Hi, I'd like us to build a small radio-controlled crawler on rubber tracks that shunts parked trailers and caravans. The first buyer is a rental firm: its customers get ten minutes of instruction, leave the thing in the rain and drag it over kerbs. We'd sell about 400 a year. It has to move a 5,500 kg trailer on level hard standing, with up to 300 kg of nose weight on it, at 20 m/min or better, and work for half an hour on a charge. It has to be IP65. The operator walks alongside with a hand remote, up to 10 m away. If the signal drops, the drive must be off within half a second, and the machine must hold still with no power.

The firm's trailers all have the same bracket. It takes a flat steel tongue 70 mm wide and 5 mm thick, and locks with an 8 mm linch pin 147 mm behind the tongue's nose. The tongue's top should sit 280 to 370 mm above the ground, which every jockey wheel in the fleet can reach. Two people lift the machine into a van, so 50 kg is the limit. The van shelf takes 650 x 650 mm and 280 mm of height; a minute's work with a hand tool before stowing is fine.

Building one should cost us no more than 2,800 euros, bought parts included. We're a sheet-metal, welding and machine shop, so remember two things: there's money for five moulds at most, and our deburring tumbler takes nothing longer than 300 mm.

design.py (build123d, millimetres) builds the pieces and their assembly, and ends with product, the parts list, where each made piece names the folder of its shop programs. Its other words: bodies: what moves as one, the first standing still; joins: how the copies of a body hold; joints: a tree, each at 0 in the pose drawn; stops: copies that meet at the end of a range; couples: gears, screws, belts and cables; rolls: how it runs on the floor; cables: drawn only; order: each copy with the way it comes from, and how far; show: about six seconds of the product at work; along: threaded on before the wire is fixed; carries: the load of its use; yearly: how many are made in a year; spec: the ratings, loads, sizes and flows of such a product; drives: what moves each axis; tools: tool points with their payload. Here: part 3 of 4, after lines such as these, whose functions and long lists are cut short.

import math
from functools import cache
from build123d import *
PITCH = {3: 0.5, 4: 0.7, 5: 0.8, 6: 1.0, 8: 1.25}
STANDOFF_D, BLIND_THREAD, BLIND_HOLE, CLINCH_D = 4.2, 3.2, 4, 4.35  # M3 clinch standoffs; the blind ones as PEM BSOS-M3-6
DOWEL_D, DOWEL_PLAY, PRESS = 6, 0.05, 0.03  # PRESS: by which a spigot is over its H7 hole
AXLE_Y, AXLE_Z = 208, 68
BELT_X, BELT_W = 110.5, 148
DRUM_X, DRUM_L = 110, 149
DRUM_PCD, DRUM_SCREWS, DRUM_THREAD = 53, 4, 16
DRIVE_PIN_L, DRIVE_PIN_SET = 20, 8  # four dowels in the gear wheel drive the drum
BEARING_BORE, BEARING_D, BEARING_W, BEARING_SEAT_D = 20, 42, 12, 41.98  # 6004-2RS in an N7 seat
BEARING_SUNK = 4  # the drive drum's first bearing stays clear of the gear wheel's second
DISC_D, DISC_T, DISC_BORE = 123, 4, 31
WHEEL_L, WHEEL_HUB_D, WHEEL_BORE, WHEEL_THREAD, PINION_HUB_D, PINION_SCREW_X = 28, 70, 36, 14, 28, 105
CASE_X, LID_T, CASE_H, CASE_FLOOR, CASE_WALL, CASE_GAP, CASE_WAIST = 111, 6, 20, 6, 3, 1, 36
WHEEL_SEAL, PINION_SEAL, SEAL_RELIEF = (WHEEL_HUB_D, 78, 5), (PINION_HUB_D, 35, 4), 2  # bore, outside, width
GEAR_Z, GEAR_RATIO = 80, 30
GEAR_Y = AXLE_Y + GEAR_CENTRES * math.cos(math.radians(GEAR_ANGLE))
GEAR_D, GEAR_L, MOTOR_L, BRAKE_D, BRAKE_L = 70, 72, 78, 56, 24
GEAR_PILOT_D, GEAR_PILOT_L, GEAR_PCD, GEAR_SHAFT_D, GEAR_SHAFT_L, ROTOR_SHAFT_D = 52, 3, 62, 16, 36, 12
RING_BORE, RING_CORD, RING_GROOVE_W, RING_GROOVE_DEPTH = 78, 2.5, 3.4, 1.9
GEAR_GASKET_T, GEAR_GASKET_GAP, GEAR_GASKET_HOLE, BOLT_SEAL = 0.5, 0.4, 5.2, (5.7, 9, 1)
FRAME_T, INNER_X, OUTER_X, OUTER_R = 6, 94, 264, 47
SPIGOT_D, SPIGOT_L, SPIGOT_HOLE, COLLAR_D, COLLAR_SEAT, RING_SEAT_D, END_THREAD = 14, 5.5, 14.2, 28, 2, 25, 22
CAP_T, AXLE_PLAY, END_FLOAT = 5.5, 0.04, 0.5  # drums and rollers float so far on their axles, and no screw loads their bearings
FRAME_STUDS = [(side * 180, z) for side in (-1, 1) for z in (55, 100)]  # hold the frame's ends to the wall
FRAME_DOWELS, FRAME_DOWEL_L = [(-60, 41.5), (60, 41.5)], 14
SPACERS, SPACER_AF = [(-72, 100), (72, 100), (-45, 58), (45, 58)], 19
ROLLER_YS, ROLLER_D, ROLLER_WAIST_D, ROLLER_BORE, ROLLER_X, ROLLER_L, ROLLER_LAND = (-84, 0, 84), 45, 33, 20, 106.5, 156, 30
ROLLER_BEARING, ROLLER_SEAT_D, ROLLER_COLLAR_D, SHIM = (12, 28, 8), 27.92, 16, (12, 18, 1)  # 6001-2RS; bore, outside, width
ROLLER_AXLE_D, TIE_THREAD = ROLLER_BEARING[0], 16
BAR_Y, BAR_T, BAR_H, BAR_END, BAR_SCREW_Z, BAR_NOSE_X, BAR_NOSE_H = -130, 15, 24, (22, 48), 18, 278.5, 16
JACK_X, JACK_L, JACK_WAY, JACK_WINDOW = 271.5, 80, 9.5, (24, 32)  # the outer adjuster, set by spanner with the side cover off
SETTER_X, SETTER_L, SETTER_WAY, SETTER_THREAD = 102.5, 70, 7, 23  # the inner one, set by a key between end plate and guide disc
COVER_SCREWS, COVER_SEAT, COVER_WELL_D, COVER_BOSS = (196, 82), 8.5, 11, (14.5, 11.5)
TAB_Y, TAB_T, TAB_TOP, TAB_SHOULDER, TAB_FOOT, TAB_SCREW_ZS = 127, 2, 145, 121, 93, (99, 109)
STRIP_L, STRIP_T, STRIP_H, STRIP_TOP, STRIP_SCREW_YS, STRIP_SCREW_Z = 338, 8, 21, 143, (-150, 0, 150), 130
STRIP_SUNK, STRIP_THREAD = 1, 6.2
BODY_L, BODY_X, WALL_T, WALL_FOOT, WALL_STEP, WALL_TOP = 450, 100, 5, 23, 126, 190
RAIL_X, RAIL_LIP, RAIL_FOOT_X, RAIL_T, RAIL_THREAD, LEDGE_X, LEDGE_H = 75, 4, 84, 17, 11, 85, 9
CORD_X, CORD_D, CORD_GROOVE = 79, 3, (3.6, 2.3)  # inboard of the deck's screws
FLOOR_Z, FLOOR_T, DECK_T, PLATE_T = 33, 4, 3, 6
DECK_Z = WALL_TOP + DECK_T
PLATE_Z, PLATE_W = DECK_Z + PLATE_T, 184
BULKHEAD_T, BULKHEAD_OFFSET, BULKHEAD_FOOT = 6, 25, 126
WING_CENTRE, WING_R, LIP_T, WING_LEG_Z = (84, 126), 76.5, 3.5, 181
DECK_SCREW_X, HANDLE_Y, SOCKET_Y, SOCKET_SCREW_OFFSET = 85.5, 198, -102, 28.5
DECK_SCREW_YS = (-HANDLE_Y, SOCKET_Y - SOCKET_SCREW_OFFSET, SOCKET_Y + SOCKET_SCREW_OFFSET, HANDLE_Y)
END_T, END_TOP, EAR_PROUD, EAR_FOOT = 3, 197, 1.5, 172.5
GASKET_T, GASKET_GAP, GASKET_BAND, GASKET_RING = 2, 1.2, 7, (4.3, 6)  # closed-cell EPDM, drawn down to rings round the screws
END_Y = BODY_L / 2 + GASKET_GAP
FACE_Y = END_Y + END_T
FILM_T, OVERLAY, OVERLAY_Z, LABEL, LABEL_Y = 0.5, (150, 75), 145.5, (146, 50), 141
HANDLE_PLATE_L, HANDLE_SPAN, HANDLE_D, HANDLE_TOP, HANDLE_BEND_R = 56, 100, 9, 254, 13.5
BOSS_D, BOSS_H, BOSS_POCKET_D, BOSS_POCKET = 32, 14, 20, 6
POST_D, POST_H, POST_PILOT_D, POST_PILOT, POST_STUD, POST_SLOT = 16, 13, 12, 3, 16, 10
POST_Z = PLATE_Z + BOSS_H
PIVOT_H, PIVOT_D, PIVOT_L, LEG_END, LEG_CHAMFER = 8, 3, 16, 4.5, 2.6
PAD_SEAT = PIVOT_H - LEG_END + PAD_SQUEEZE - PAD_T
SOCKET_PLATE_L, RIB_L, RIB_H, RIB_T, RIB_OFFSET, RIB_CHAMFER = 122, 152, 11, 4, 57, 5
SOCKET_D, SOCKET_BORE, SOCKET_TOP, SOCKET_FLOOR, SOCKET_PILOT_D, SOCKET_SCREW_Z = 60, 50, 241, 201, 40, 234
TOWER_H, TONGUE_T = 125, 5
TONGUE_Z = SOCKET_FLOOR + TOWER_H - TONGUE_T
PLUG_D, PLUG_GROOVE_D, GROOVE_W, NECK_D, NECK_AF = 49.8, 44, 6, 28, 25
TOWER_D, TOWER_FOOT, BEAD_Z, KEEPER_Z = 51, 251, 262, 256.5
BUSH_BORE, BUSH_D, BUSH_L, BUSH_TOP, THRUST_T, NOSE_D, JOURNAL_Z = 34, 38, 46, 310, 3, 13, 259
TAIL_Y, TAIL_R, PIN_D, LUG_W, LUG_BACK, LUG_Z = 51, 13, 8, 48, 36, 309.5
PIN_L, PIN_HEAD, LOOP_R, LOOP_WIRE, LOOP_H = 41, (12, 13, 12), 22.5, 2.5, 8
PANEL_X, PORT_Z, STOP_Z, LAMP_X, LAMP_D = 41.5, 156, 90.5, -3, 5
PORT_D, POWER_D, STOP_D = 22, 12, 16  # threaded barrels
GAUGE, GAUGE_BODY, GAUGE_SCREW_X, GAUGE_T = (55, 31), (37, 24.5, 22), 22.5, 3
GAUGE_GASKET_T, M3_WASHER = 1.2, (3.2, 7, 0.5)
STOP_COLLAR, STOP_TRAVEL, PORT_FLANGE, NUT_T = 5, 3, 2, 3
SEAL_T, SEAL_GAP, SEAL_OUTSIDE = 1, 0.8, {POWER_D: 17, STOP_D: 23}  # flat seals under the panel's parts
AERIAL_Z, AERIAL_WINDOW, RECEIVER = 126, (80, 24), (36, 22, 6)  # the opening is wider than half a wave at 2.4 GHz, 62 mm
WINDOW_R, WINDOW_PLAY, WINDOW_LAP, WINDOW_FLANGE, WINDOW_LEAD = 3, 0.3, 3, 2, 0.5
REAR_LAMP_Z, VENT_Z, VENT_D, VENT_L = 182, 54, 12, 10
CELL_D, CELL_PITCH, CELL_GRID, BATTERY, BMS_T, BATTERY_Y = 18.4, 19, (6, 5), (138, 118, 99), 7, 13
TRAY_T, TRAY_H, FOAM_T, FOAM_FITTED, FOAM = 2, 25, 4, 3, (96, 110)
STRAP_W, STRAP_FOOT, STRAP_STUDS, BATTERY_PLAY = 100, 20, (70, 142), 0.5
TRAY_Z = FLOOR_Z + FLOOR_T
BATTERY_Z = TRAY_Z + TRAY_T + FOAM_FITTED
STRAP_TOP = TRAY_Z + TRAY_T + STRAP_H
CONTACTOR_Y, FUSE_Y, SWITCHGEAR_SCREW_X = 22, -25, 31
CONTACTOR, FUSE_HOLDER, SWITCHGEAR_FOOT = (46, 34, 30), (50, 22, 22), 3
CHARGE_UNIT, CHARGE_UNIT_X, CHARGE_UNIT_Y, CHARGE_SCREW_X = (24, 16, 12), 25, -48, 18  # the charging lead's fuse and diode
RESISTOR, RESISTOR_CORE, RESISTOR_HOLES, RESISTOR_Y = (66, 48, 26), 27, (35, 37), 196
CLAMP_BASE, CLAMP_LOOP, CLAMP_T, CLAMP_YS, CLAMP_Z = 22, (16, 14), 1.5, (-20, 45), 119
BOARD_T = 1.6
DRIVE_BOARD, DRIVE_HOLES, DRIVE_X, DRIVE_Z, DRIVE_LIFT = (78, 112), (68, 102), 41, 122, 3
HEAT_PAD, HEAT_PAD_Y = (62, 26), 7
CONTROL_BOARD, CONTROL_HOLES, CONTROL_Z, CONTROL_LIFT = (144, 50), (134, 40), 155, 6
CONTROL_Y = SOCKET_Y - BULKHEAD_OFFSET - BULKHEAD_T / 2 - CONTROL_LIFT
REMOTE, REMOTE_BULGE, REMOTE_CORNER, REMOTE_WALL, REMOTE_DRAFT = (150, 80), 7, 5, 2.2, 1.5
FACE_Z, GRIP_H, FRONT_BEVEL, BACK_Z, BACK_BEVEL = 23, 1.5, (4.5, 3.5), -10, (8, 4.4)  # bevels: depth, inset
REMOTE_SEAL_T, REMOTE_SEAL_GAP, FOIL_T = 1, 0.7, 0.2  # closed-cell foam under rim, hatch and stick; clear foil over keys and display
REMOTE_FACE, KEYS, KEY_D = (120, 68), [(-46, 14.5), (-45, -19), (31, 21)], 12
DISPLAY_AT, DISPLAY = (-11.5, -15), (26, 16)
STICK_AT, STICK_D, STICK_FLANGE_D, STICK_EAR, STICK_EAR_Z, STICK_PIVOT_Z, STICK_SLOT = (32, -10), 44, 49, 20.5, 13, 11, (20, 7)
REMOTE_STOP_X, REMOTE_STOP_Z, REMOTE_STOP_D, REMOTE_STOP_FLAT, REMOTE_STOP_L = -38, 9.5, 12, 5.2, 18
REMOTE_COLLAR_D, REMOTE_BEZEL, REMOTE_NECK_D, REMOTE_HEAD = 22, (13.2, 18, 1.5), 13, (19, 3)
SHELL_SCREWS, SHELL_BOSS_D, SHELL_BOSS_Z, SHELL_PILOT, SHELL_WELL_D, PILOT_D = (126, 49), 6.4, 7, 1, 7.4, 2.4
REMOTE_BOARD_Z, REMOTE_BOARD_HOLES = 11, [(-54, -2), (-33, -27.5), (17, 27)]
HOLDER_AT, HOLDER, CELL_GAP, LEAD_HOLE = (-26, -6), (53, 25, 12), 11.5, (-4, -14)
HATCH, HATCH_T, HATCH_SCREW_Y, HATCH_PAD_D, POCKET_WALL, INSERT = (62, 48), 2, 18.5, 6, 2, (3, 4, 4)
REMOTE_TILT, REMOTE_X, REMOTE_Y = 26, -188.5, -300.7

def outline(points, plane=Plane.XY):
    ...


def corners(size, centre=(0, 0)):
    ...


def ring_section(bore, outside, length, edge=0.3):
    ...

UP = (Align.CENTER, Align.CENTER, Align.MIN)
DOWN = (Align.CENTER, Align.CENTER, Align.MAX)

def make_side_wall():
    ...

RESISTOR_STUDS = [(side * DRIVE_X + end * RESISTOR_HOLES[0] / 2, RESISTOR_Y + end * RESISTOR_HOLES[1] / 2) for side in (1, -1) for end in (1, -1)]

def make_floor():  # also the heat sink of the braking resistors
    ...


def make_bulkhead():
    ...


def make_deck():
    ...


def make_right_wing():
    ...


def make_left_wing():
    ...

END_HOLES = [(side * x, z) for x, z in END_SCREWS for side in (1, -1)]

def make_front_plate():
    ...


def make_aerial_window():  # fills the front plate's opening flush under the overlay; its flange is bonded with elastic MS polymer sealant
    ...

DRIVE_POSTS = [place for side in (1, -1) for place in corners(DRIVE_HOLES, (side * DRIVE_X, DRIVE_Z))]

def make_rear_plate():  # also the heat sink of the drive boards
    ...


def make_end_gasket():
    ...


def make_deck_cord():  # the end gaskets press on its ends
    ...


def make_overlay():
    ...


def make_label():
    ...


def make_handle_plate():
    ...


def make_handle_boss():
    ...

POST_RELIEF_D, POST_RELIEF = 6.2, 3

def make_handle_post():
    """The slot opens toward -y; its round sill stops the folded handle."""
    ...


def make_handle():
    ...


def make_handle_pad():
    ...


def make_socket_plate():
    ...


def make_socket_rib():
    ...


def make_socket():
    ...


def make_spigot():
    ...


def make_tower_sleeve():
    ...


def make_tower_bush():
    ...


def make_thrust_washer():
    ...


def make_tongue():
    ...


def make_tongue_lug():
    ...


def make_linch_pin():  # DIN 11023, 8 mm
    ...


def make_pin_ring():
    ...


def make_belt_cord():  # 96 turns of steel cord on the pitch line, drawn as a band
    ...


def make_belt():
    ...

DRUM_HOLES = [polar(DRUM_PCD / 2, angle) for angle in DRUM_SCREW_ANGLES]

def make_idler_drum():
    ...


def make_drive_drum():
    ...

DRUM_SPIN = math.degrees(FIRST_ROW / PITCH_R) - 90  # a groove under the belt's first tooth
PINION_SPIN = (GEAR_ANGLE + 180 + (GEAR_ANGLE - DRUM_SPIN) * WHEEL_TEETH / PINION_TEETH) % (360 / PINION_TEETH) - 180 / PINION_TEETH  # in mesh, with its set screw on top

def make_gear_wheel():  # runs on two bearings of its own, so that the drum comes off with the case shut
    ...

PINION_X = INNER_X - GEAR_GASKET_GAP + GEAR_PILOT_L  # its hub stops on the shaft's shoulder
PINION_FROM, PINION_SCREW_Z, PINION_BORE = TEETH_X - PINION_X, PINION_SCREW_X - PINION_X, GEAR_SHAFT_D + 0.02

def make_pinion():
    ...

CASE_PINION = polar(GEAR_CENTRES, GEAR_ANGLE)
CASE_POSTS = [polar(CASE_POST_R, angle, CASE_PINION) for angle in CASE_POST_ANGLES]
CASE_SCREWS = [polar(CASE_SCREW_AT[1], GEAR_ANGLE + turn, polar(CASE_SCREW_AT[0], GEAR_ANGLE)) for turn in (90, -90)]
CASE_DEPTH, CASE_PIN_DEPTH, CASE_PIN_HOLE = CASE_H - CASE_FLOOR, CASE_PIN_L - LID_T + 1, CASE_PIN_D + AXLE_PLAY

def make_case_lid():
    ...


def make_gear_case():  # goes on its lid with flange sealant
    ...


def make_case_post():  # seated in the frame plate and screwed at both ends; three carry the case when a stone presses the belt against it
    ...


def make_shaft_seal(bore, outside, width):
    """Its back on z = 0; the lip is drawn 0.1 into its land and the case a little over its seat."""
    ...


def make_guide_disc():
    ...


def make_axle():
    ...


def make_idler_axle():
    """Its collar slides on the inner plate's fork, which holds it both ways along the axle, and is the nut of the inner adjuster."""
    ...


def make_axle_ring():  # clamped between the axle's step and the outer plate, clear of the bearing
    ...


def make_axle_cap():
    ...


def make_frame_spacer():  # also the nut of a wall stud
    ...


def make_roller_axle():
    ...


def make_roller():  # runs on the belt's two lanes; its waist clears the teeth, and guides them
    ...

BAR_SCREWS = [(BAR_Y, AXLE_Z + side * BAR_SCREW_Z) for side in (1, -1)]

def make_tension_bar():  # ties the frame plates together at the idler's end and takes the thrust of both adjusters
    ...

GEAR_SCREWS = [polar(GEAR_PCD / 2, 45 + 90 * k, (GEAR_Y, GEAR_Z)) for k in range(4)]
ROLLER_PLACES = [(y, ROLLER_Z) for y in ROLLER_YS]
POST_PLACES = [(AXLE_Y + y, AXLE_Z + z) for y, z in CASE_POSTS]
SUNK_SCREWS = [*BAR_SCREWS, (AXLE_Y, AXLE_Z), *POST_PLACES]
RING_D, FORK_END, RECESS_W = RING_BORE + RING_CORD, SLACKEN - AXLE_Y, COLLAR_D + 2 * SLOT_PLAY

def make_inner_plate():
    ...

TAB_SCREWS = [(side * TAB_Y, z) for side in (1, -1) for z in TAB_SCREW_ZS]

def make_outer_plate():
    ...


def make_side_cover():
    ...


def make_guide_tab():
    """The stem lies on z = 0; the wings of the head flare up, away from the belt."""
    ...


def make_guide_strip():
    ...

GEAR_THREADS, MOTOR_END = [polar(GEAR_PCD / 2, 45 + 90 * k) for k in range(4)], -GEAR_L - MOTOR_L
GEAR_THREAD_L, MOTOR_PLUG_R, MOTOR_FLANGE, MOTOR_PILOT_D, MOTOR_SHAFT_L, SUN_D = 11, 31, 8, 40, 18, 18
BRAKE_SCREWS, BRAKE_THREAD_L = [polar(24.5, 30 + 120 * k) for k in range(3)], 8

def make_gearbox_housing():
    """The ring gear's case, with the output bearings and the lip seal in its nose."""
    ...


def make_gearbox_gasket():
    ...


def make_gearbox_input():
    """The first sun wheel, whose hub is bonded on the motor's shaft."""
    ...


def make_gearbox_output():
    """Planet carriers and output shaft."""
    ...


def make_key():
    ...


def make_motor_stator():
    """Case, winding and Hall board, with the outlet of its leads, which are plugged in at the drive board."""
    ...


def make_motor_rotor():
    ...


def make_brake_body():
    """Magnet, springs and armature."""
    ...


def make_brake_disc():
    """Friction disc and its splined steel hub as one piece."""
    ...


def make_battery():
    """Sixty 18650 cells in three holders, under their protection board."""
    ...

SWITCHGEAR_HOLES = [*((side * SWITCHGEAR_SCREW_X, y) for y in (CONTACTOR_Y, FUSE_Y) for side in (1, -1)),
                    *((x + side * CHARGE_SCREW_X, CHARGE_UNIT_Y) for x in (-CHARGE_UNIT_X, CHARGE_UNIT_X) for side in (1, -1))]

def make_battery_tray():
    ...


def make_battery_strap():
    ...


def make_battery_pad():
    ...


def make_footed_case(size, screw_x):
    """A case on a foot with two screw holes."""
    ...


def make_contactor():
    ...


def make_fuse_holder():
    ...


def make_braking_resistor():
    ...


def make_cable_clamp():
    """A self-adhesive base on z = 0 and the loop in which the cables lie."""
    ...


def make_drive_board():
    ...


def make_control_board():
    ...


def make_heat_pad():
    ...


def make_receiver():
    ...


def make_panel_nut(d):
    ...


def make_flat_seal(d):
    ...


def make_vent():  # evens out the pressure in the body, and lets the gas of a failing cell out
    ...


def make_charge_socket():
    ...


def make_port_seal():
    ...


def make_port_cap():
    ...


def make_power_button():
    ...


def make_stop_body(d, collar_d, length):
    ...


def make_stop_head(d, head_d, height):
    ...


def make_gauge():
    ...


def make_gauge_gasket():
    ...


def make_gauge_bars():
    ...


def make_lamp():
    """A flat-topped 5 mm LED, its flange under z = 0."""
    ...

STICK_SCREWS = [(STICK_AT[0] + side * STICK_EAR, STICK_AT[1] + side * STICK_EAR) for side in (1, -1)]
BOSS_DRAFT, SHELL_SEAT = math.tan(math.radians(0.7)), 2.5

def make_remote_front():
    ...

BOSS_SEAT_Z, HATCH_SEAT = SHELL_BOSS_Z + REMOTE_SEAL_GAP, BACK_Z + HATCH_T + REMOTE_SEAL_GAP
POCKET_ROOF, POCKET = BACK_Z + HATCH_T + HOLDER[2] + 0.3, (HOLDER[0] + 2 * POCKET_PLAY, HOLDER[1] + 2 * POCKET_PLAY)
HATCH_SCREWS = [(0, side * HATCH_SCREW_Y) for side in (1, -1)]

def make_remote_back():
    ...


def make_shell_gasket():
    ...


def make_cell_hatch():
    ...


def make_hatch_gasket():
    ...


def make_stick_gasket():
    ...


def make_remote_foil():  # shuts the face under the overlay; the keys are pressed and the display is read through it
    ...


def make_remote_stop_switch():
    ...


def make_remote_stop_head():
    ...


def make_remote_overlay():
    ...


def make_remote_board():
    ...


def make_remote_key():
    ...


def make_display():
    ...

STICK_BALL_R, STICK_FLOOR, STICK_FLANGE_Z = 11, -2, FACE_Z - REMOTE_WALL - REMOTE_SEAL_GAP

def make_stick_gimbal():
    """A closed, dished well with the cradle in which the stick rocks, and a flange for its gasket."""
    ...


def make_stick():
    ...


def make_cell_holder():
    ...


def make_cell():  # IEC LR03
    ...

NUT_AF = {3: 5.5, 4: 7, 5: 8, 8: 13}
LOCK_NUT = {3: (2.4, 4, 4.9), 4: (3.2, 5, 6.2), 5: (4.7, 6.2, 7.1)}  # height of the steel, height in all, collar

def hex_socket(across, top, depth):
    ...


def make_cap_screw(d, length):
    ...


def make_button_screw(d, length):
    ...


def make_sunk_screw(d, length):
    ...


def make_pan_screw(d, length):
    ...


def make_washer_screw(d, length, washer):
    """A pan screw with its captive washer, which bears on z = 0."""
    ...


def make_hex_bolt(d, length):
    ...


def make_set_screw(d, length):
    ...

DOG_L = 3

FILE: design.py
def make_dog_screw(d, length):  # ISO 7435, slotted
    dog = 0.68 * d / 2
    with BuildPart() as screw:
        revolve(outline([(0, -length), (dog, -length), (dog, DOG_L - length), (d / 2, DOG_L - length), (d / 2, 0, 0.5), (0, 0)], Plane.XZ), Axis.Z)
        Box(d, 1.2, 2, align=DOWN, mode=Mode.SUBTRACT)
    return screw.part


def make_nut(d, height):
    with BuildPart() as nut:
        add(hex_socket(NUT_AF[d], height, height))
        Hole(d / 2)
    return nut.part


def make_lock_nut(d):  # ISO 10511
    steel, height, collar = LOCK_NUT[d]
    with BuildPart() as nut:
        add(hex_socket(NUT_AF[d], steel, steel))
        Cylinder(collar / 2, height, align=UP)
        Hole(d / 2)
    return nut.part


def make_spring_pin(d, length, wall):
    """Free, it is 0.3 to 0.6 over its hole; it is drawn as fitted, 0.08 over."""
    with BuildPart() as pin:
        revolve(outline([(d / 2 - wall, 0), (d / 2 + 0.04, 0, wall / 2), (d / 2 + 0.04, length, wall / 2), (d / 2 - wall, length)], Plane.XZ), Axis.Z)
        Box(d, wall / 2, length, align=(Align.MIN, Align.CENTER, Align.MIN), mode=Mode.SUBTRACT)
    return pin.part


def make_stud(d, length):
    with BuildPart() as stud:
        revolve(outline([(0, 0), (d / 2, 0), (d / 2, length, d / 10), (0, length)], Plane.XZ), Axis.Z)
    return stud.part


def make_standoff(length, thread):
    with BuildPart() as standoff:
        Cylinder(STANDOFF_D / 2, length, align=UP)
        with Locations((0, 0, length)):
            Hole(3 / 2, thread)
    return standoff.part


def make_blind_standoff():
    """Its hexagon head sinks into the plate and closes the hole; it is drawn as a round collar."""
    with BuildPart() as standoff:
        add(make_standoff(END_T + DRIVE_LIFT, BLIND_HOLE))
        Cylinder(CLINCH_D / 2, 0.8, align=UP)
    return standoff.part


def make_bearing_ring(bore, outside, width=BEARING_W):
    with BuildPart() as ring:
        revolve(outline(ring_section(bore, outside, width), Plane.XZ), Axis.Z)
    return ring.part


def make_dowel(length):  # ISO 2338
    with BuildPart() as dowel:
        Cylinder(DOWEL_D / 2, length, align=UP)
        chamfer(dowel.edges().filter_by(GeomType.CIRCLE), DOWEL_D / 10)
    return dowel.part


def make_washer(bore, outside, thickness):
    with BuildPart() as washer:
        Cylinder(outside / 2, thickness, align=UP)
        Hole(bore / 2)
    return washer.part


def make_insert(d, outside, length):
    with BuildPart() as insert:
        Cylinder(outside / 2, length, align=DOWN)
        Hole(d / 2)
    return insert.part


def make_o_ring():
    with BuildPart() as ring:
        Torus(RING_D / 2, RING_CORD / 2)
    return ring.part


# ---- Places

def outward(x, y, z, spin=0):
    """A piece's z points to +x and its y up."""
    return Location(Plane((x, y, z), x_dir=(0, 1, 0), z_dir=(1, 0, 0))) * Rot(0, 0, spin)


def forward(x, y, z):
    """A piece's z points to -y and its y up."""
    return Pos(x, y, z) * Rot(90, 0, 0)


FLIP, HALF_TURN = Rot(180, 0, 0), Rot(0, 0, 180)


def pair(*places):
    """The right track unit's places, then the left one's: the same unit turned half round."""
    return [side * place for side in (Pos(), HALF_TURN) for place in places]


def drive_end(x):
    return outward(x, AXLE_Y, AXLE_Z, DRUM_SPIN)


def idler_end(x):
    return outward(x, -AXLE_Y, AXLE_Z, DRUM_SPIN)


DRUM_END, COVER_X = DRUM_X + DRUM_L, OUTER_X + FRAME_T
GEARMOTOR = outward(INNER_X - GEAR_GASKET_GAP, GEAR_Y, GEAR_Z)
PINION = outward(PINION_X, GEAR_Y, GEAR_Z, PINION_SPIN)
DRIVE_DRUM_X, CASE_LID, GEAR_CASE = DRUM_X + WHEEL_L, outward(CASE_X, AXLE_Y, AXLE_Z), outward(CASE_X + LID_T, AXLE_Y, AXLE_Z)
BEARINGS = pair(*(drive_end(x) for x in (DRUM_X, DRIVE_DRUM_X - BEARING_W, DRIVE_DRUM_X + BEARING_SUNK, DRUM_END - BEARING_W)), idler_end(DRUM_X), idler_end(DRUM_END - BEARING_W))
ROLLER_BEARINGS = pair(*[outward(x, y, z) for y, z in ROLLER_PLACES for x in (ROLLER_X, ROLLER_X + ROLLER_L - ROLLER_BEARING[2])])
WHEEL_DISC = drive_end(DRUM_X) * FLIP * Rot(0, 0, 180 / DRUM_SCREWS)
GEAR_SEATS = pair(*[outward(INNER_X + FRAME_T, y, z) for y, z in GEAR_SCREWS])
GAUGE_SEATS = [(PANEL_X + side * GAUGE_SCREW_X, STOP_Z) for side in (1, -1)]
JACK_HEAD_Y = -AXLE_Y + COLLAR_D / 2 + JACK_L
FRONT = forward(0, -FACE_Y, 0)
PANEL = FRONT * Pos(0, 0, FILM_T)
BEHIND = FRONT * Pos(0, 0, -END_T)
REAR = forward(0, END_Y, 0)
STRAP = Pos(0, BATTERY_Y, STRAP_TOP)
HANDLES = pair(Pos(0, -HANDLE_Y, 0))

POSTS = [end * Pos(side * HANDLE_SPAN / 2, 0, POST_Z) for end in HANDLES for side in (-1, 1)]
TOWER = Pos(0, SOCKET_Y, 0)
PIN_TOP = TOWER * Pos(0, TAIL_Y, TONGUE_Z + TONGUE_T)
RING_TILT = math.degrees(math.asin((PIN_D + LOOP_WIRE) / 2 / (2 * LOOP_R - 1)))
REMOTE_LIFT = (REMOTE_SEAL_GAP - BACK_Z - BACK_BEVEL[0]) * math.sin(math.radians(REMOTE_TILT)) + REMOTE[1] / 2 * math.cos(math.radians(REMOTE_TILT))
HANDSET = Pos(REMOTE_X, REMOTE_Y, REMOTE_LIFT) * Rot(90 - REMOTE_TILT, 0, 0)
HANDSET_BACK = HANDSET * Pos(0, 0, -REMOTE_SEAL_GAP)
STOP_SEAT = HANDSET * Pos(REMOTE_STOP_X, REMOTE[1] / 2 - REMOTE_STOP_Z * math.tan(math.radians(REMOTE_DRAFT)), REMOTE_STOP_Z) * Rot(REMOTE_DRAFT - 90, 0, 0)
REMOTE_STOP = STOP_SEAT * Pos(0, 0, SEAL_GAP)
REMOTE_PARTS = HANDSET * Pos(0, 0, REMOTE_BOARD_Z + BOARD_T)
CELL_TRAY, HATCH_INSIDE = (HANDSET_BACK * Pos(*HOLDER_AT, z) * FLIP for z in (POCKET_ROOF, BACK_Z + HATCH_T))
SHELL_SEATS = [HANDSET_BACK * Pos(x, y, BOSS_SEAT_Z - SHELL_SEAT) * FLIP for x, y in corners(SHELL_SCREWS)]
VENT = REAR * Pos(0, VENT_Z, -END_T) * FLIP
STOP_L = 30


def put(piece, places):
    return [place * piece for place in places]


if __name__ == "__main__":
    guide_disc, remote_key, small_nut, tapping_screw = make_guide_disc(), make_remote_key(), make_panel_nut(POWER_D), make_pan_screw(2.9, 9.5)
    small_seal, nylon_washer, charge_unit = make_flat_seal(POWER_D), make_washer(*M3_WASHER), make_footed_case(CHARGE_UNIT, CHARGE_SCREW_X)
    assembly = Compound(children=[
        *put(make_side_wall(), pair(Pos())),  # Side wall
        Pos(0, 0, FLOOR_Z) * make_floor(),  # Floor-1
        *put(make_bulkhead(), [forward(0, SOCKET_Y + side * BULKHEAD_OFFSET + BULKHEAD_T / 2, 0) for side in (-1, 1)]),  # Bulkhead
        *put(make_deck_cord(), pair(forward(CORD_X, 0, WALL_TOP - CORD_GROOVE[1] + CORD_D / 2))),  # Deck cord
        Pos(0, 0, WALL_TOP) * make_deck(),  # Deck-1
        Pos(0, LABEL_Y, DECK_Z) * make_label(),  # Label-1
        Pos() * make_right_wing(),  # Right wing-1
        Pos() * make_left_wing(),  # Left wing-1
        *put(make_button_screw(5, 22), [Pos(side * DECK_SCREW_X, y, PLATE_Z + LIP_T) for side in (1, -1) for y in DECK_SCREW_YS]),  # Wing screw
        *put(make_end_gasket(), pair(forward(0, GASKET_T - END_Y, 0))),  # End gasket
        *put(make_washer(*GASKET_RING, GASKET_GAP), pair(*[forward(x, -BODY_L / 2, z) for x, z in END_HOLES])),  # Gasket ring
        BEHIND * make_front_plate(),  # Front plate-1
        forward(0, FACE_Y, 0) * make_rear_plate(),  # Rear plate-1
        *put(make_cap_screw(4, 16), pair(*[FRONT * Pos(x, z) for x, z in END_HOLES])),  # End screw

        *put(make_handle_plate(), [end * Pos(0, 0, DECK_Z) for end in HANDLES]),  # Handle plate
        *put(make_handle_boss(), [post * Pos(0, 0, -BOSS_H) for post in POSTS]),  # Handle boss
        *put(make_handle_post(), POSTS),  # Handle post
        *put(make_nut(8, 6.8), [post * Pos(0, 0, BOSS_POCKET - BOSS_H) * FLIP for post in POSTS]),  # Post nut
        *put(make_handle_pad(), [post * Pos(0, 0, PAD_SEAT) for post in POSTS]),  # Handle pad
        *put(make_handle(), [end * Pos(0, 0, POST_Z + PIVOT_H) for end in HANDLES]),  # Handle
        *put(make_spring_pin(PIVOT_D, PIVOT_L, 0.6), [post * outward(-PIVOT_L / 2, 0, PIVOT_H) for post in POSTS]),  # Handle pin

        TOWER * Pos(0, 0, DECK_Z) * make_socket_plate(),  # Socket plate-1
        *put(make_socket_rib(), [TOWER * place for place in pair(forward(0, RIB_T / 2 - RIB_OFFSET, PLATE_Z))]),  # Socket rib
        TOWER * Pos(0, 0, PLATE_Z) * make_socket(),  # Socket-1
        *put(make_dog_screw(8, 8), [TOWER * Rot(0, 0, 90 * k) * outward(PLUG_GROOVE_D / 2 + 8, 0, SOCKET_SCREW_Z, 60) for k in range(4)]),  # Socket screw
        TOWER * Pos(0, 0, SOCKET_FLOOR) * make_spigot(),  # Spigot-1
        TOWER * Pos(0, 0, TONGUE_Z - THRUST_T) * make_thrust_washer(),  # Thrust washer-1
        TOWER * Pos(0, 0, TOWER_FOOT) * make_tower_sleeve(),  # Tower sleeve-1
        TOWER * Pos(0, 0, BUSH_TOP - BUSH_L) * make_tower_bush(),  # Tower bush-1
        TOWER * Pos(0, 0, TONGUE_Z) * make_tongue(),  # Tongue-1
        TOWER * Pos(0, 0, LUG_Z) * make_tongue_lug(),  # Tongue lug-1
        TOWER * outward(NECK_D / 2 + 10.5, 0, KEEPER_Z) * make_dog_screw(6, 10),  # Keeper screw-1
        PIN_TOP * make_linch_pin(),  # Linch pin-1
        PIN_TOP * Pos(0, 0, LOOP_H) * Rot(RING_TILT, 0, 0) * make_pin_ring(),  # Pin ring-1

        *put(make_inner_plate(), pair(outward(INNER_X, 0, 0))),  # Inner plate
        *put(make_o_ring(), pair(outward(INNER_X + RING_GROOVE_DEPTH - RING_CORD / 2, GEAR_Y, GEAR_Z))),  # Wall seal
        *put(make_gearbox_gasket(), pair(GEARMOTOR)),  # Gearbox gasket
        *put(make_gearbox_housing(), pair(GEARMOTOR)),  # Gearbox housing
        *put(make_gearbox_output(), pair(GEARMOTOR * Rot(0, 0, PINION_SPIN))),  # Gearbox output
        *put(make_gearbox_input(), pair(GEARMOTOR)),  # Gearbox input
        *put(make_cap_screw(4, 16), pair(*[GEARMOTOR * Pos(x, y, -GEAR_L - MOTOR_FLANGE) * FLIP for x, y in GEAR_THREADS])),  # Motor screw
        *put(make_cap_screw(3, 30), pair(*[GEARMOTOR * Pos(x, y, MOTOR_END - BRAKE_L) * FLIP for x, y in BRAKE_SCREWS])),  # Brake screw
        *put(make_motor_stator(), pair(GEARMOTOR)),  # Motor stator
        *put(make_motor_rotor(), pair(GEARMOTOR)),  # Motor rotor
        *put(make_brake_body(), pair(GEARMOTOR)),  # Brake body
        *put(make_brake_disc(), pair(GEARMOTOR)),  # Brake disc
        *put(make_washer(*BOLT_SEAL), GEAR_SEATS),  # Bolt seal
        *put(make_button_screw(5, 16), [seat * Pos(0, 0, BOLT_SEAL[2]) for seat in GEAR_SEATS]),  # Gearbox screw
        *put(make_key(), pair(GEARMOTOR * Rot(0, 0, PINION_SPIN))),  # Key
        *put(make_pinion(), pair(PINION)),  # Pinion
        *put(make_set_screw(5, 6), pair(PINION * Pos(0, GEAR_SHAFT_D / 2 + 6, PINION_SCREW_Z) * Rot(-90, 0, 0))),  # Pinion screw
        *put(make_gear_wheel(), pair(drive_end(DRUM_X))),  # Gear wheel
        *put(make_case_post(), pair(*[outward(INNER_X + FRAME_T, y, z) for y, z in POST_PLACES])),  # Case post
        *put(make_case_lid(), pair(CASE_LID)),  # Case lid
        *put(make_gear_case(), pair(GEAR_CASE)),  # Gear case
        *put(make_shaft_seal(*WHEEL_SEAL), pair(GEAR_CASE * Pos(0, 0, -WHEEL_SEAL[2]), GEAR_CASE * Pos(0, 0, CASE_DEPTH + WHEEL_SEAL[2]) * FLIP)),  # Wheel seal
        *put(make_shaft_seal(*PINION_SEAL), pair(GEAR_CASE * Pos(*CASE_PINION, -PINION_SEAL[2]))),  # Pinion seal
        *put(make_cap_screw(4, 25), pair(*[GEAR_CASE * Pos(y, z, CASE_H) for y, z in CASE_SCREWS])),  # Case screw
        *put(make_sunk_screw(6, 20), pair(*[GEAR_CASE * Pos(y, z, CASE_H) for y, z in CASE_POSTS])),  # Case post screw
        *put(make_dowel(DRIVE_PIN_L), pair(*[drive_end(DRIVE_DRUM_X - DRIVE_PIN_SET) * Pos(hole) for hole in DRUM_HOLES])),  # Drive pin
        *put(make_drive_drum(), pair(drive_end(DRIVE_DRUM_X))),  # Drive drum
        *put(make_idler_drum(), pair(idler_end(DRUM_X))),  # Idler drum
        *put(make_bearing_ring(BEARING_BORE, 27), BEARINGS),  # Bearing inner ring
        *put(make_bearing_ring(27.1, BEARING_D), BEARINGS),  # Bearing outer ring
        *put(guide_disc, pair(WHEEL_DISC, drive_end(DRUM_END), idler_end(DRUM_X) * FLIP, idler_end(DRUM_END))),  # Guide disc
        *put(make_sunk_screw(5, 16), pair(*[face * Pos(*hole, DISC_T) for face in (WHEEL_DISC, drive_end(DRUM_END), idler_end(DRUM_X) * FLIP, idler_end(DRUM_END)) for hole in DRUM_HOLES])),  # Disc screw
        *put(make_axle(), pair(drive_end(INNER_X + FRAME_T))),  # Axle
        *put(make_idler_axle(), pair(outward(INNER_X + FRAME_T, -AXLE_Y, AXLE_Z))),  # Idler axle
        *put(make_axle_ring(), pair(drive_end(DRUM_END + END_FLOAT), idler_end(DRUM_END + END_FLOAT))),  # Axle ring
        *put(make_axle_cap(), pair(drive_end(COVER_X), idler_end(COVER_X))),  # Axle cap
        *put(make_sunk_screw(8, 20), pair(drive_end(COVER_X + CAP_T), idler_end(COVER_X + CAP_T))),  # Axle screw
        *put(make_frame_spacer(), pair(*[outward(INNER_X + FRAME_T, y, z) for y, z in SPACERS])),  # Frame spacer
        *put(make_stud(8, 25), pair(*[outward(INNER_X - WALL_T, y, z) for y, z in SPACERS])),  # Spacer stud
        *put(make_stud(8, 16), pair(*[outward(INNER_X - WALL_T, y, z) for y, z in FRAME_STUDS])),  # Frame stud
        *put(make_nut(8, 4), pair(*[outward(INNER_X + FRAME_T, y, z) for y, z in FRAME_STUDS])),  # Frame nut
        *put(make_dowel(FRAME_DOWEL_L), pair(*[outward(LEDGE_X, y, z) for y, z in FRAME_DOWELS])),  # Frame dowel
        *put(make_button_screw(8, 20), pair(*[outward(COVER_X, y, z) for y, z in SPACERS])),  # Spacer screw
        *put(make_roller_axle(), pair(*[outward(INNER_X + FRAME_T, y, z) for y, z in ROLLER_PLACES])),  # Roller axle
        *put(make_roller(), pair(*[outward(ROLLER_X, y, z) for y, z in ROLLER_PLACES])),  # Roller
        *put(make_bearing_ring(ROLLER_AXLE_D, 17.1, ROLLER_BEARING[2]), ROLLER_BEARINGS),  # Roller bearing inner ring
        *put(make_bearing_ring(17.2, *ROLLER_BEARING[1:]), ROLLER_BEARINGS),  # Roller bearing outer ring
        *put(make_washer(*SHIM), pair(*[outward(OUTER_X - SHIM[2], y, z) for y, z in ROLLER_PLACES])),  # Roller shim
        *put(make_sunk_screw(6, 20), pair(*[outward(INNER_X, y, z) * FLIP for y, z in SUNK_SCREWS])),  # Inner tie screw
        *put(make_button_screw(6, 20), pair(*[outward(COVER_X, y, z) for y, z in BAR_SCREWS])),  # Outer tie screw
        *put(make_tension_bar(), pair(forward(0, BAR_Y + BAR_T / 2, AXLE_Z))),  # Tension bar
        *put(make_hex_bolt(8, JACK_L), pair(Pos(JACK_X, JACK_HEAD_Y, AXLE_Z) * Rot(-90, 0, 0))),  # Jack screw
        *put(make_nut(8, 4), pair(Pos(JACK_X, BAR_Y + BAR_T / 2, AXLE_Z) * Rot(-90, 0, 0))),  # Lock nut
        *put(make_set_screw(6, SETTER_L), pair(forward(SETTER_X, BAR_Y - BAR_T / 2 - SETTER_L, AXLE_Z))),  # Inner jack screw
        *put(make_belt(), pair(outward(BELT_X, 0, AXLE_Z))),  # Belt
        *put(make_belt_cord(), pair(outward(BELT_X, 0, AXLE_Z))),  # Belt cord
        *put(make_outer_plate(), pair(outward(OUTER_X, 0, 0))),  # Outer plate
        *put(make_guide_tab(), pair(*[outward(OUTER_X - TAB_T, side * TAB_Y, 0) for side in (1, -1)])),  # Guide tab
        *put(make_button_screw(4, 8), pair(*[outward(OUTER_X - TAB_T, y, z) * FLIP for y, z in TAB_SCREWS])),  # Tab screw
        *put(make_guide_strip(), pair(outward(BODY_X, 0, 0))),  # Guide strip
        *put(make_sunk_screw(4, 12), pair(*[outward(BODY_X + STRIP_T - STRIP_SUNK, y, STRIP_SCREW_Z) for y in STRIP_SCREW_YS])),  # Strip screw
        *put(make_side_cover(), pair(outward(OUTER_X, 0, AXLE_Z))),  # Side cover
        *put(make_cap_screw(4, 8), pair(*[outward(OUTER_X + COVER_SEAT, y, z) for y, z in corners(COVER_SCREWS, (0, AXLE_Z))])),  # Cover screw

        *put(make_stud(5, 15), [Pos(x, y, FLOOR_Z) for x, y in corners(STRAP_STUDS, (0, BATTERY_Y))]),  # Floor stud
        Pos(0, BATTERY_Y, TRAY_Z) * make_battery_tray(),  # Battery tray-1
        *put(make_battery_pad(), [Pos(0, BATTERY_Y, TRAY_Z + TRAY_T), STRAP * Pos(0, 0, -TRAY_T - FOAM_T)]),  # Battery pad
        Pos(0, BATTERY_Y, BATTERY_Z) * make_battery(),  # Battery-1
        Pos(0, BATTERY_Y, TRAY_Z + TRAY_T) * make_battery_strap(),  # Battery strap-1
        *put(make_lock_nut(5), [Pos(x, y, TRAY_Z + 2 * TRAY_T) for x, y in corners(STRAP_STUDS, (0, BATTERY_Y))]),  # Strap nut
        *put(make_stud(4, 12), [STRAP * Pos(x, y, -TRAY_T) for x, y in SWITCHGEAR_HOLES]),  # Strap stud
        STRAP * Pos(0, CONTACTOR_Y) * make_contactor(),  # Contactor-1
        STRAP * Pos(0, FUSE_Y) * make_fuse_holder(),  # Fuse holder-1
        STRAP * Pos(-CHARGE_UNIT_X, CHARGE_UNIT_Y) * charge_unit,  # Charge fuse-1
        STRAP * Pos(CHARGE_UNIT_X, CHARGE_UNIT_Y) * charge_unit,  # Charge diode-1
        *put(make_lock_nut(4), [STRAP * Pos(x, y, SWITCHGEAR_FOOT) for x, y in SWITCHGEAR_HOLES]),  # Switchgear nut
        *put(make_stud(4, 15), [Pos(x, y, FLOOR_Z) for x, y in RESISTOR_STUDS]),  # Resistor stud
        *put(make_braking_resistor(), [Pos(side * DRIVE_X, RESISTOR_Y, TRAY_Z) for side in (1, -1)]),  # Braking resistor
        *put(make_lock_nut(4), [Pos(x, y, TRAY_Z + SWITCHGEAR_FOOT) for x, y in RESISTOR_STUDS]),  # Resistor nut
        *put(make_cable_clamp(), [outward(side * (INNER_X - WALL_T), y, CLAMP_Z) * turn for side, turn in ((1, FLIP), (-1, Pos())) for y in CLAMP_YS]),  # Cable clamp
        *put(make_blind_standoff(), [REAR * Pos(x, z, -END_T) for x, z in DRIVE_POSTS]),  # Drive standoff
        *put(make_heat_pad(), [REAR * Pos(side * DRIVE_X, DRIVE_Z + HEAT_PAD_Y) for side in (1, -1)]),  # Heat pad
        *put(make_drive_board(), [REAR * Pos(side * DRIVE_X, DRIVE_Z, DRIVE_LIFT) for side in (1, -1)]),  # Drive board
        *put(make_standoff(BULKHEAD_T + CONTROL_LIFT, BULKHEAD_T + CONTROL_LIFT), [forward(x, CONTROL_Y + CONTROL_LIFT + BULKHEAD_T, z) for x, z in corners(CONTROL_HOLES, (0, CONTROL_Z))]),  # Control standoff
        forward(0, CONTROL_Y, CONTROL_Z) * make_control_board(),  # Control board-1
        *put(make_washer_screw(3, 5, M3_WASHER), [REAR * Pos(x, z, DRIVE_LIFT + BOARD_T) for x, z in DRIVE_POSTS]),  # Drive board screw
        *put(make_pan_screw(3, 6), [forward(x, CONTROL_Y - BOARD_T, z) for x, z in corners(CONTROL_HOLES, (0, CONTROL_Z))]),  # Board screw
        VENT * small_seal,  # Vent seal-1
        VENT * Pos(0, 0, SEAL_GAP) * make_vent(),  # Vent-1
        VENT * Pos(0, 0, -END_T) * small_nut,  # Small nut-3

        FRONT * make_overlay(),  # Overlay-1
        PANEL * Pos(-PANEL_X, PORT_Z) * make_port_seal(),  # Port seal-1
        PANEL * Pos(-PANEL_X, PORT_Z, SEAL_GAP) * make_charge_socket(),  # Charge socket-1
        PANEL * Pos(-PANEL_X, PORT_Z, SEAL_GAP + PORT_FLANGE) * make_port_cap(),  # Port cap-1
        BEHIND * Pos(-PANEL_X, PORT_Z) * make_panel_nut(PORT_D),  # Port nut-1
        PANEL * Pos(PANEL_X, PORT_Z) * small_seal,  # Button seal-1
        PANEL * Pos(PANEL_X, PORT_Z, SEAL_GAP) * make_power_button(),  # Power button-1
        BEHIND * Pos(PANEL_X, PORT_Z) * small_nut,  # Small nut-1
        FRONT * Pos(-PANEL_X, STOP_Z) * make_flat_seal(STOP_D),  # Stop seal-1
        FRONT * Pos(-PANEL_X, STOP_Z, SEAL_GAP) * make_stop_body(STOP_D, 23, STOP_L),  # Stop switch-1
        FRONT * Pos(-PANEL_X, STOP_Z, SEAL_GAP) * make_stop_head(STOP_D, 26, 9),  # Stop head-1
        BEHIND * Pos(-PANEL_X, STOP_Z) * make_panel_nut(STOP_D),  # Stop nut-1
        FRONT * Pos(PANEL_X, STOP_Z) * make_gauge_gasket(),  # Gauge gasket-1
        FRONT * Pos(PANEL_X, STOP_Z, SEAL_GAP) * make_gauge(),  # Gauge-1
        FRONT * Pos(PANEL_X, STOP_Z, SEAL_GAP + GAUGE_T) * make_gauge_bars(),  # Gauge bars-1
        *put(nylon_washer, [FRONT * Pos(x, z, SEAL_GAP + GAUGE_T) for x, z in GAUGE_SEATS]),  # Gauge screw seal
        *put(make_pan_screw(3, 12), [FRONT * Pos(x, z, SEAL_GAP + GAUGE_T + M3_WASHER[2]) for x, z in GAUGE_SEATS]),  # Gauge screw
        *put(make_lock_nut(3), [BEHIND * Pos(x, z) * FLIP * Rot(0, 0, 30) for x, z in GAUGE_SEATS]),  # Gauge nut
        *put(make_lamp(), [BEHIND * Pos(LAMP_X, PORT_Z), REAR * Pos(0, REAR_LAMP_Z) * FLIP]),  # Direction lamp
        BEHIND * Pos(0, AERIAL_Z, -WINDOW_FLANGE) * make_aerial_window(),  # Aerial window-1
        BEHIND * Pos(0, AERIAL_Z, -WINDOW_FLANGE) * make_receiver(),  # Receiver-1

        HANDSET * make_remote_front(),  # Remote front-1
        HANDSET_BACK * make_remote_back(),  # Remote back-1
        HANDSET_BACK * make_shell_gasket(),  # Shell gasket-1
        HANDSET * Pos(0, 0, FACE_Z + FOIL_T) * make_remote_overlay(),  # Remote overlay-1
        HANDSET * Pos(0, 0, FACE_Z) * make_remote_foil(),  # Remote foil-1
        HANDSET * Pos(0, 0, REMOTE_BOARD_Z) * make_remote_board(),  # Remote board-1
        *put(remote_key, [REMOTE_PARTS * Pos(key) for key in KEYS[:2]]),  # Green key
        REMOTE_PARTS * Pos(KEYS[2]) * remote_key,  # Red key-1
        REMOTE_PARTS * Pos(DISPLAY_AT) * make_display(),  # Display-1

        HANDSET * Pos(STICK_AT) * make_stick_gimbal(),  # Stick gimbal-1
        HANDSET * Pos(*STICK_AT, STICK_FLANGE_Z) * make_stick_gasket(),  # Stick gasket-1
        HANDSET * Pos(*STICK_AT, STICK_PIVOT_Z) * make_stick(),  # Stick-1
        *put(tapping_screw, [HANDSET * Pos(x, y, REMOTE_BOARD_Z) * FLIP for x, y in REMOTE_BOARD_HOLES] + [HANDSET * Pos(x, y, STICK_EAR_Z - 2) * FLIP for x, y in STICK_SCREWS]),  # Remote screw
        STOP_SEAT * small_seal,  # Remote stop seal-1
        REMOTE_STOP * make_remote_stop_switch(),  # Remote stop switch-1
        REMOTE_STOP * Pos(0, 0, STOP_COLLAR) * make_washer(*REMOTE_BEZEL),  # Remote stop bezel-1
        REMOTE_STOP * make_remote_stop_head(),  # Remote stop head-1
        STOP_SEAT * Pos(0, 0, -REMOTE_WALL) * small_nut,  # Small nut-2
        CELL_TRAY * make_cell_holder(),  # Cell holder-1
        *put(make_cell(), [CELL_TRAY * place for place in pair(outward(-22.15, CELL_GAP / 2, 6.65))]),  # Cell
        *put(make_insert(*INSERT), [HATCH_INSIDE * Pos(x, y) for x, y in HATCH_SCREWS]),  # Hatch insert
        HATCH_INSIDE * Pos(0, 0, -REMOTE_SEAL_T) * make_hatch_gasket(),  # Hatch gasket-1
        HATCH_INSIDE * make_cell_hatch(),  # Cell hatch-1
        *put(make_sunk_screw(3, 6), [HATCH_INSIDE * Pos(x, y, HATCH_T) for x, y in HATCH_SCREWS]),  # Hatch screw
        *put(nylon_washer, SHELL_SEATS),  # Shell screw seal
        *put(tapping_screw, [seat * Pos(0, 0, M3_WASHER[2]) for seat in SHELL_SEATS]),  # Shell screw
    ])


def made(folder, material, finish, **more):
    return {"folder": folder, "material": material, "finish": finish, **more}


def thread(male, d, pitch, start, end):
    return {"male": male, "d": d, "pitch": pitch, "from": list(start), "to": list(end)}


def panel_nut(d):
    return {"bought": f"panel nut M{d}x1", "finish": "nickel", "material": "brass C360", "grams": round(d / 6), "threads": [thread(False, d, 1, (0, 0, 0), (0, 0, -NUT_T))]}


def barrel(d):
    return [thread(True, d, 1, (0, 0, -1), (0, 0, -12))]


def dog_screw(d, length):
    return {"bought": f"slotted set screw with dog point ISO 7435 M{d}x{length}, self-locking (nylon patch)", "finish": "blackened steel", "material": "stainless steel 304", "grams": 2,
            "threads": [thread(True, d, PITCH[d], (0, 0, 0), (0, 0, DOG_L - length))]}


def copies(name, *numbers):
    return [f"{name}-{n}" for n in numbers]


def first(name, count):
    return copies(name, *range(1, count + 1))


def of_side(side, name, count=1):
    """A track unit's copies of a piece; side 0 is the right one."""
    return copies(name, *range(side * count + 1, (side + 1) * count + 1))


def point(place):
    return list(place.position)


def way(place, direction=(0, 0, 1)):
    return list((place * Pos(direction)).position - place.position)


def step(names, direction=None, travel=None):
    names = [names] if isinstance(names, str) else names
    return {"put": names} if direction is None else {"put": names, "from": list(direction), "travel": travel}


def group(name, steps, direction, travel):
    return [{"group": name, "steps": steps}, step("@" + name, direction, travel)]


BLACK, BRIGHT, ZINC = "#141414 paint", "aluminium", "zinc steel"
SHEET, PROFILE, BAR, STAINLESS = "aluminium 5052-H32", "aluminium 6063-T6", "aluminium 6061-T6", "stainless steel 304"
MOTOR_NAME = "brushless DC motor 48 V 500 W, 1.27 Nm, 3750 rpm, with Hall sensors, thermistor and leads"
GEARBOX_NAME, BRAKE_NAME = "planetary gearbox 70 mm, two stages, 30:1, 60 Nm, 96 Nm at peak, 3 kN radial, IP65", "spring-applied brake 2 Nm, 12 V 10 W"
STOP_NAME, REMOTE_STOP_NAME = "emergency stop switch 16 mm, 1 NC 5 A, latching, IP65", "emergency stop switch 12 mm with flat, 1 NC 1 A, latching, IP65"
GAUGE_NAME, PORT_NAME = "LED battery gauge 48 V, ten bars, IP65", "keyed 3-pin charging socket 60 V 10 A with rubber cap, IP65"
STICK_NAME, PIN_NAME = "two-axis joystick gimbal, self-centring, 2 x 10 kOhm, IP65", "linch pin DIN 11023 8 x 42 with spring ring"
KEY_NAME = "tactile switch 6 x 6 with 12 mm round cap"

PIECES = {
    "Side wall": made("side_wall", PROFILE, BLACK),
    "Floor": made("floor", SHEET, BLACK),
    "Bulkhead": made("bulkhead", SHEET, BLACK),
    "Deck": made("deck", BAR, "#2a2a2a paint"),
    "Right wing": made("right_wing", PROFILE, "#222222 paint"),
    "Left wing": made("left_wing", PROFILE, "#222222 paint"),
    "Front plate": made("front_plate", SHEET, BLACK),
    "Rear plate": made("rear_plate", SHEET, BLACK),
    "End gasket": made("end_gasket", "foam", "black rubber"),
    "Gearbox gasket": made("gearbox_gasket", "rubber NBR", "black rubber"),  # NBR-bound aramid fibre sheet
    "Gauge gasket": made("gauge_gasket", "foam", "black rubber"),
    "Overlay": made("overlay", "PET", "#4d5560 plastic"),
    "Aerial window": made("aerial_window", "ABS", "#222222 plastic"),
    "Label": made("label", "PET", "#dfe04a plastic"),
    "Handle plate": made("handle_plate", SHEET, BLACK),
    "Handle boss": made("handle_boss", BAR, BLACK),
    "Handle post": made("handle_post", "stainless steel 303", "stainless steel", threads=[thread(True, 8, PITCH[8], (0, 0, -POST_PILOT - POST_RELIEF), (0, 0, -POST_STUD))]),
    "Handle": made("handle", STAINLESS, "stainless steel"),
    "Handle pad": made("handle_pad", "rubber EPDM", "black rubber"),
    "Socket plate": made("socket_plate", "structural steel S355", BLACK),
    "Socket rib": made("socket_rib", "structural steel S355", BLACK),
    "Socket": made("socket", "structural steel S355", BLACK),
    "Spigot": made("spigot", "alloy steel 42CrMo4", ZINC),
    "Thrust washer": made("thrust_washer", "phosphor bronze", "bronze"),
    "Tower bush": made("tower_bush", "phosphor bronze", "bronze"),
    "Tower sleeve": made("tower_sleeve", "structural steel S355", ZINC),
    "Tongue": made("tongue", "structural steel S355", ZINC),
    "Tongue lug": made("tongue_lug", "structural steel S355", ZINC),
    "Inner plate": made("inner_plate", BAR, BLACK),
    "Outer plate": made("outer_plate", BAR, BLACK),
    "Frame spacer": made("frame_spacer", BAR, BRIGHT),
    "Axle": made("axle", "steel C45", ZINC),
    "Idler axle": made("idler_axle", "steel C45", ZINC),
    "Axle ring": made("axle_ring", BAR, BRIGHT),
    "Axle cap": made("axle_cap", "steel C45", ZINC),
    "Drive drum": made("drive_drum", PROFILE, BRIGHT),
    "Idler drum": made("idler_drum", PROFILE, BRIGHT),
    "Gear wheel": made("gear_wheel", "steel C45", "blackened steel"),
    "Pinion": made("pinion", "steel C45", "blackened steel"),
    "Gear case": made("gear_case", BAR, BRIGHT),
    "Case lid": made("case_lid", BAR, BRIGHT),
    "Case post": made("case_post", "stainless steel 303", "stainless steel"),
    "Guide disc": made("guide_disc", SHEET, BRIGHT),
    "Roller": made("roller", "acetal (POM)", "black plastic"),
    "Roller axle": made("roller_axle", "stainless steel 420", "stainless steel"),  # quenched and tempered bar
    "Tension bar": made("tension_bar", BAR, BRIGHT),
    "Belt": made("belt", "rubber NR", "black rubber"),
    "Side cover": made("side_cover", "ASA", "#121212 plastic"),
    "Guide tab": made("guide_tab", "stainless steel 420", "stainless steel"),
    "Guide strip": made("guide_strip", "HDPE", "#b9b9b9 plastic"),
    "Battery tray": made("battery_tray", SHEET, BRIGHT),
    "Battery strap": made("battery_strap", SHEET, BRIGHT),
    "Battery pad": made("battery_pad", "foam", "dark grey plastic"),
    "Drive board": made("drive_board", "FR4", "green plastic"),
    "Control board": made("control_board", "FR4", "green plastic"),
    "Remote board": made("remote_board", "FR4", "green plastic"),
    "Remote front": made("remote_front", "ABS", "#222222 plastic"),
    "Remote back": made("remote_back", "ABS", "#222222 plastic"),
    "Remote overlay": made("remote_overlay", "PET", "#5b5e64 plastic"),
    "Remote foil": made("remote_foil", "PET", "clear"),
    "Cell hatch": made("cell_hatch", "ABS", "#222222 plastic"),
    "Shell gasket": made("shell_gasket", "foam", "black rubber"),
    "Hatch gasket": made("hatch_gasket", "foam", "black rubber"),
    "Stick gasket": made("stick_gasket", "foam", "black rubber"),

    "Gearbox housing": {"bought": GEARBOX_NAME, "finish": "blackened steel", "material": "steel C45", "grams": 800,
                        "threads": [*(thread(False, 5, PITCH[5], (x, y, 0), (x, y, -GEAR_THREAD_L)) for x, y in GEAR_THREADS),
                                    *(thread(False, 4, PITCH[4], (x, y, -GEAR_L), (x, y, GEAR_THREAD_L - GEAR_L)) for x, y in GEAR_THREADS)]},
    "Gearbox output": {"bought": GEARBOX_NAME, "finish": "steel", "material": "alloy steel 42CrMo4", "grams": 520},
    "Gearbox input": {"bought": GEARBOX_NAME, "finish": "steel", "material": "alloy steel 42CrMo4", "grams": 35},
    "Motor stator": {"bought": MOTOR_NAME, "finish": BRIGHT, "material": BAR, "grams": 950,
                     "threads": [thread(False, 3, PITCH[3], (x, y, MOTOR_END), (x, y, MOTOR_END + BRAKE_THREAD_L)) for x, y in BRAKE_SCREWS]},
    "Motor rotor": {"bought": MOTOR_NAME, "finish": "steel", "material": "steel C45", "grams": 450},
    "Brake body": {"bought": BRAKE_NAME, "finish": ZINC, "material": "steel C45", "grams": 280},
    "Brake disc": {"bought": BRAKE_NAME, "finish": "dark grey plastic", "material": "phenolic laminate", "grams": 20},
    "Key": {"bought": "parallel key DIN 6885 A 5x5x25", "finish": "steel", "material": "steel C45", "grams": 5},
    "Belt cord": {"bought": "brass-plated steel cord 0.6 mm, 500 N, 112 m", "finish": "brass", "material": "spring steel", "grams": 165, "flexible": True},
    **{name: {"bought": f"shaft seal G {bore}x{outside}x{width}, NBR", "finish": "black rubber", "material": "rubber NBR", "grams": grams}
       for name, (bore, outside, width), grams in (("Wheel seal", WHEEL_SEAL, 9), ("Pinion seal", PINION_SEAL, 3))},
    "Roller shim": {"bought": "shim ring DIN 988 12x18x1", "finish": "stainless steel", "material": STAINLESS, "grams": 1},
    "Handle pin": {"bought": "spring pin ISO 8752 3x16, slotted", "finish": "stainless steel", "material": "stainless spring steel 301", "grams": 0.5},
    "Bearing inner ring": {"bought": "BEARING 6004"},
    "Bearing outer ring": {"bought": "BEARING 6004"},
    "Roller bearing inner ring": {"bought": "BEARING 6001"},
    "Roller bearing outer ring": {"bought": "BEARING 6001"},
    "Wall seal": {"bought": f"ORING {RING_BORE}x{RING_CORD}"},
    "Bolt seal": {"bought": "bonded seal M5 5.7x9x1, stainless ring with NBR lip", "finish": "stainless steel", "material": STAINLESS, "grams": 0.3},  # the lip is left out
    "Gasket ring": {"bought": "spacer ring 4.3x6x1.2", "finish": "stainless steel", "material": STAINLESS, "grams": 0.1},
    **{name: {"bought": "NYLON M3", "finish": "black plastic"} for name in ("Gauge screw seal", "Shell screw seal")},
    "Hatch insert": {"bought": "INSERT M3x4"},
    "Deck cord": {"bought": "sealing cord EPDM 3 mm", "finish": "black rubber", "material": "rubber EPDM", "grams": 4},
    "Linch pin": {"bought": PIN_NAME, "finish": "brass", "material": "steel C45", "grams": 28},
    "Pin ring": {"bought": PIN_NAME, "finish": "brass", "material": "spring steel", "grams": 5, "flexible": True},
    "Battery": {"bought": "lithium-ion battery pack 12S5P 43.2 V 17.5 Ah 50 A with protection board (BMS), thermistor and 2 A auxiliary output", "finish": "#2b5fa8 plastic", "material": "PC-ABS V0", "grams": 3300},
    "Contactor": {"bought": "DC contactor 60 V 60 A, coil 12 V 3 W", "finish": "black plastic", "material": "PBT-GF30 V0", "grams": 120},
    "Fuse holder": {"bought": "MIDI fuse holder with fuse 58 V 40 A", "finish": "black plastic", "material": "PA6-GF30 V0", "grams": 40},
    "Charge fuse": {"bought": "blade fuse holder with leads and fuse 58 V 10 A", "finish": "black plastic", "material": "PA6-GF30 V0", "grams": 12},
    "Charge diode": {"bought": "ideal diode module 60 V 15 A, potted, with leads", "finish": "black plastic", "material": "PBT-GF30 V0", "grams": 12},
    "Braking resistor": {"bought": "wirewound resistor in aluminium case 3.3 Ohm 100 W, with leads", "finish": BRIGHT, "material": BAR, "grams": 115},
    "Vent": {"bought": "membrane vent plug M12x1, IP68", "finish": "black plastic", "material": "PA6", "grams": 3, "threads": [thread(True, VENT_D, 1, (0, 0, -1), (0, 0, -VENT_L))]},
    "Drive board screw": {"bought": "pan head screw with captive washer ISO 10644 M3x5", "finish": "stainless steel", "material": STAINLESS, "grams": 0.8,
                          "threads": [thread(True, 3, PITCH[3], (0, 0, 0), (0, 0, M3_WASHER[2] - 5))]},
    "Heat pad": {"bought": "thermal gap pad 3.5 mm, 3 W/mK", "finish": "light blue plastic", "material": "silicone", "grams": 15},
    "Receiver": {"bought": "2.4 GHz IEEE 802.15.4 receiver module, SPI, 3.3 V, with printed aerial, potted", "finish": "black plastic", "material": "ABS", "grams": 8},
    "Charge socket": {"bought": PORT_NAME, "finish": "black plastic", "material": "PA6-GF30 V0", "grams": 18, "threads": barrel(PORT_D)},
    "Port cap": {"bought": PORT_NAME, "finish": "#2b2d2e plastic", "material": "TPE", "grams": 4},
    "Power button": {"bought": "piezo push button 12 mm, 24 V 0.2 A, IP68", "finish": "#e4e6ea plastic", "material": BAR, "grams": 8, "threads": barrel(POWER_D)},
    "Stop switch": {"bought": STOP_NAME, "finish": "chrome", "material": STAINLESS, "grams": 25, "threads": barrel(STOP_D)},
    "Stop head": {"bought": STOP_NAME, "finish": "#d0202a paint", "material": BAR, "grams": 10},
    "Gauge": {"bought": GAUGE_NAME, "finish": "black plastic", "material": "ABS", "grams": 30},
    "Gauge bars": {"bought": GAUGE_NAME, "finish": "light grey plastic", "material": "PC", "grams": 1},
    "Direction lamp": {"bought": "flat-top LED 5 mm white and red, common anode, 3 V 20 mA", "finish": "grey plastic", "material": "PC", "grams": 1},
    "Drive standoff": {"bought": "blind clinch standoff M3x6", "finish": "stainless steel", "material": "stainless steel 303", "grams": 0.4,
                       "threads": [thread(False, 3, PITCH[3], (0, 0, END_T + DRIVE_LIFT), (0, 0, END_T + DRIVE_LIFT - BLIND_THREAD))]},
    "Cable clamp": {"bought": "self-adhesive cable clamp for bundles to 15 mm", "finish": "white plastic", "material": "PA6", "grams": 1.5},
    **{name: {"bought": f"flat seal {d}x{SEAL_OUTSIDE[d]}x{SEAL_T} EPDM", "finish": "black rubber", "material": "rubber EPDM", "grams": 0.15}
       for name, d in (("Button seal", POWER_D), ("Stop seal", STOP_D), ("Vent seal", VENT_D), ("Remote stop seal", REMOTE_STOP_D))},
    "Port seal": {"bought": "flange gasket EPDM 1 mm, sold with the charging socket", "finish": "black rubber", "material": "rubber EPDM", "grams": 0.4},
    "Port nut": panel_nut(PORT_D),
    "Stop nut": panel_nut(STOP_D),
    "Small nut": panel_nut(POWER_D),
    "Green key": {"bought": KEY_NAME, "finish": "#3fcf9a plastic", "material": "ABS", "grams": 1},
    "Red key": {"bought": KEY_NAME, "finish": "#e8503f plastic", "material": "ABS", "grams": 1},
    "Display": {"bought": "LCD module 64 x 32, I2C, 3 V", "finish": "#b9c4b8 plastic", "material": "glass", "grams": 6},
    "Stick gimbal": {"bought": STICK_NAME, "finish": "black plastic", "material": "PA6-GF30", "grams": 35},
    "Stick": {"bought": STICK_NAME, "finish": "black plastic", "material": BAR, "grams": 4},
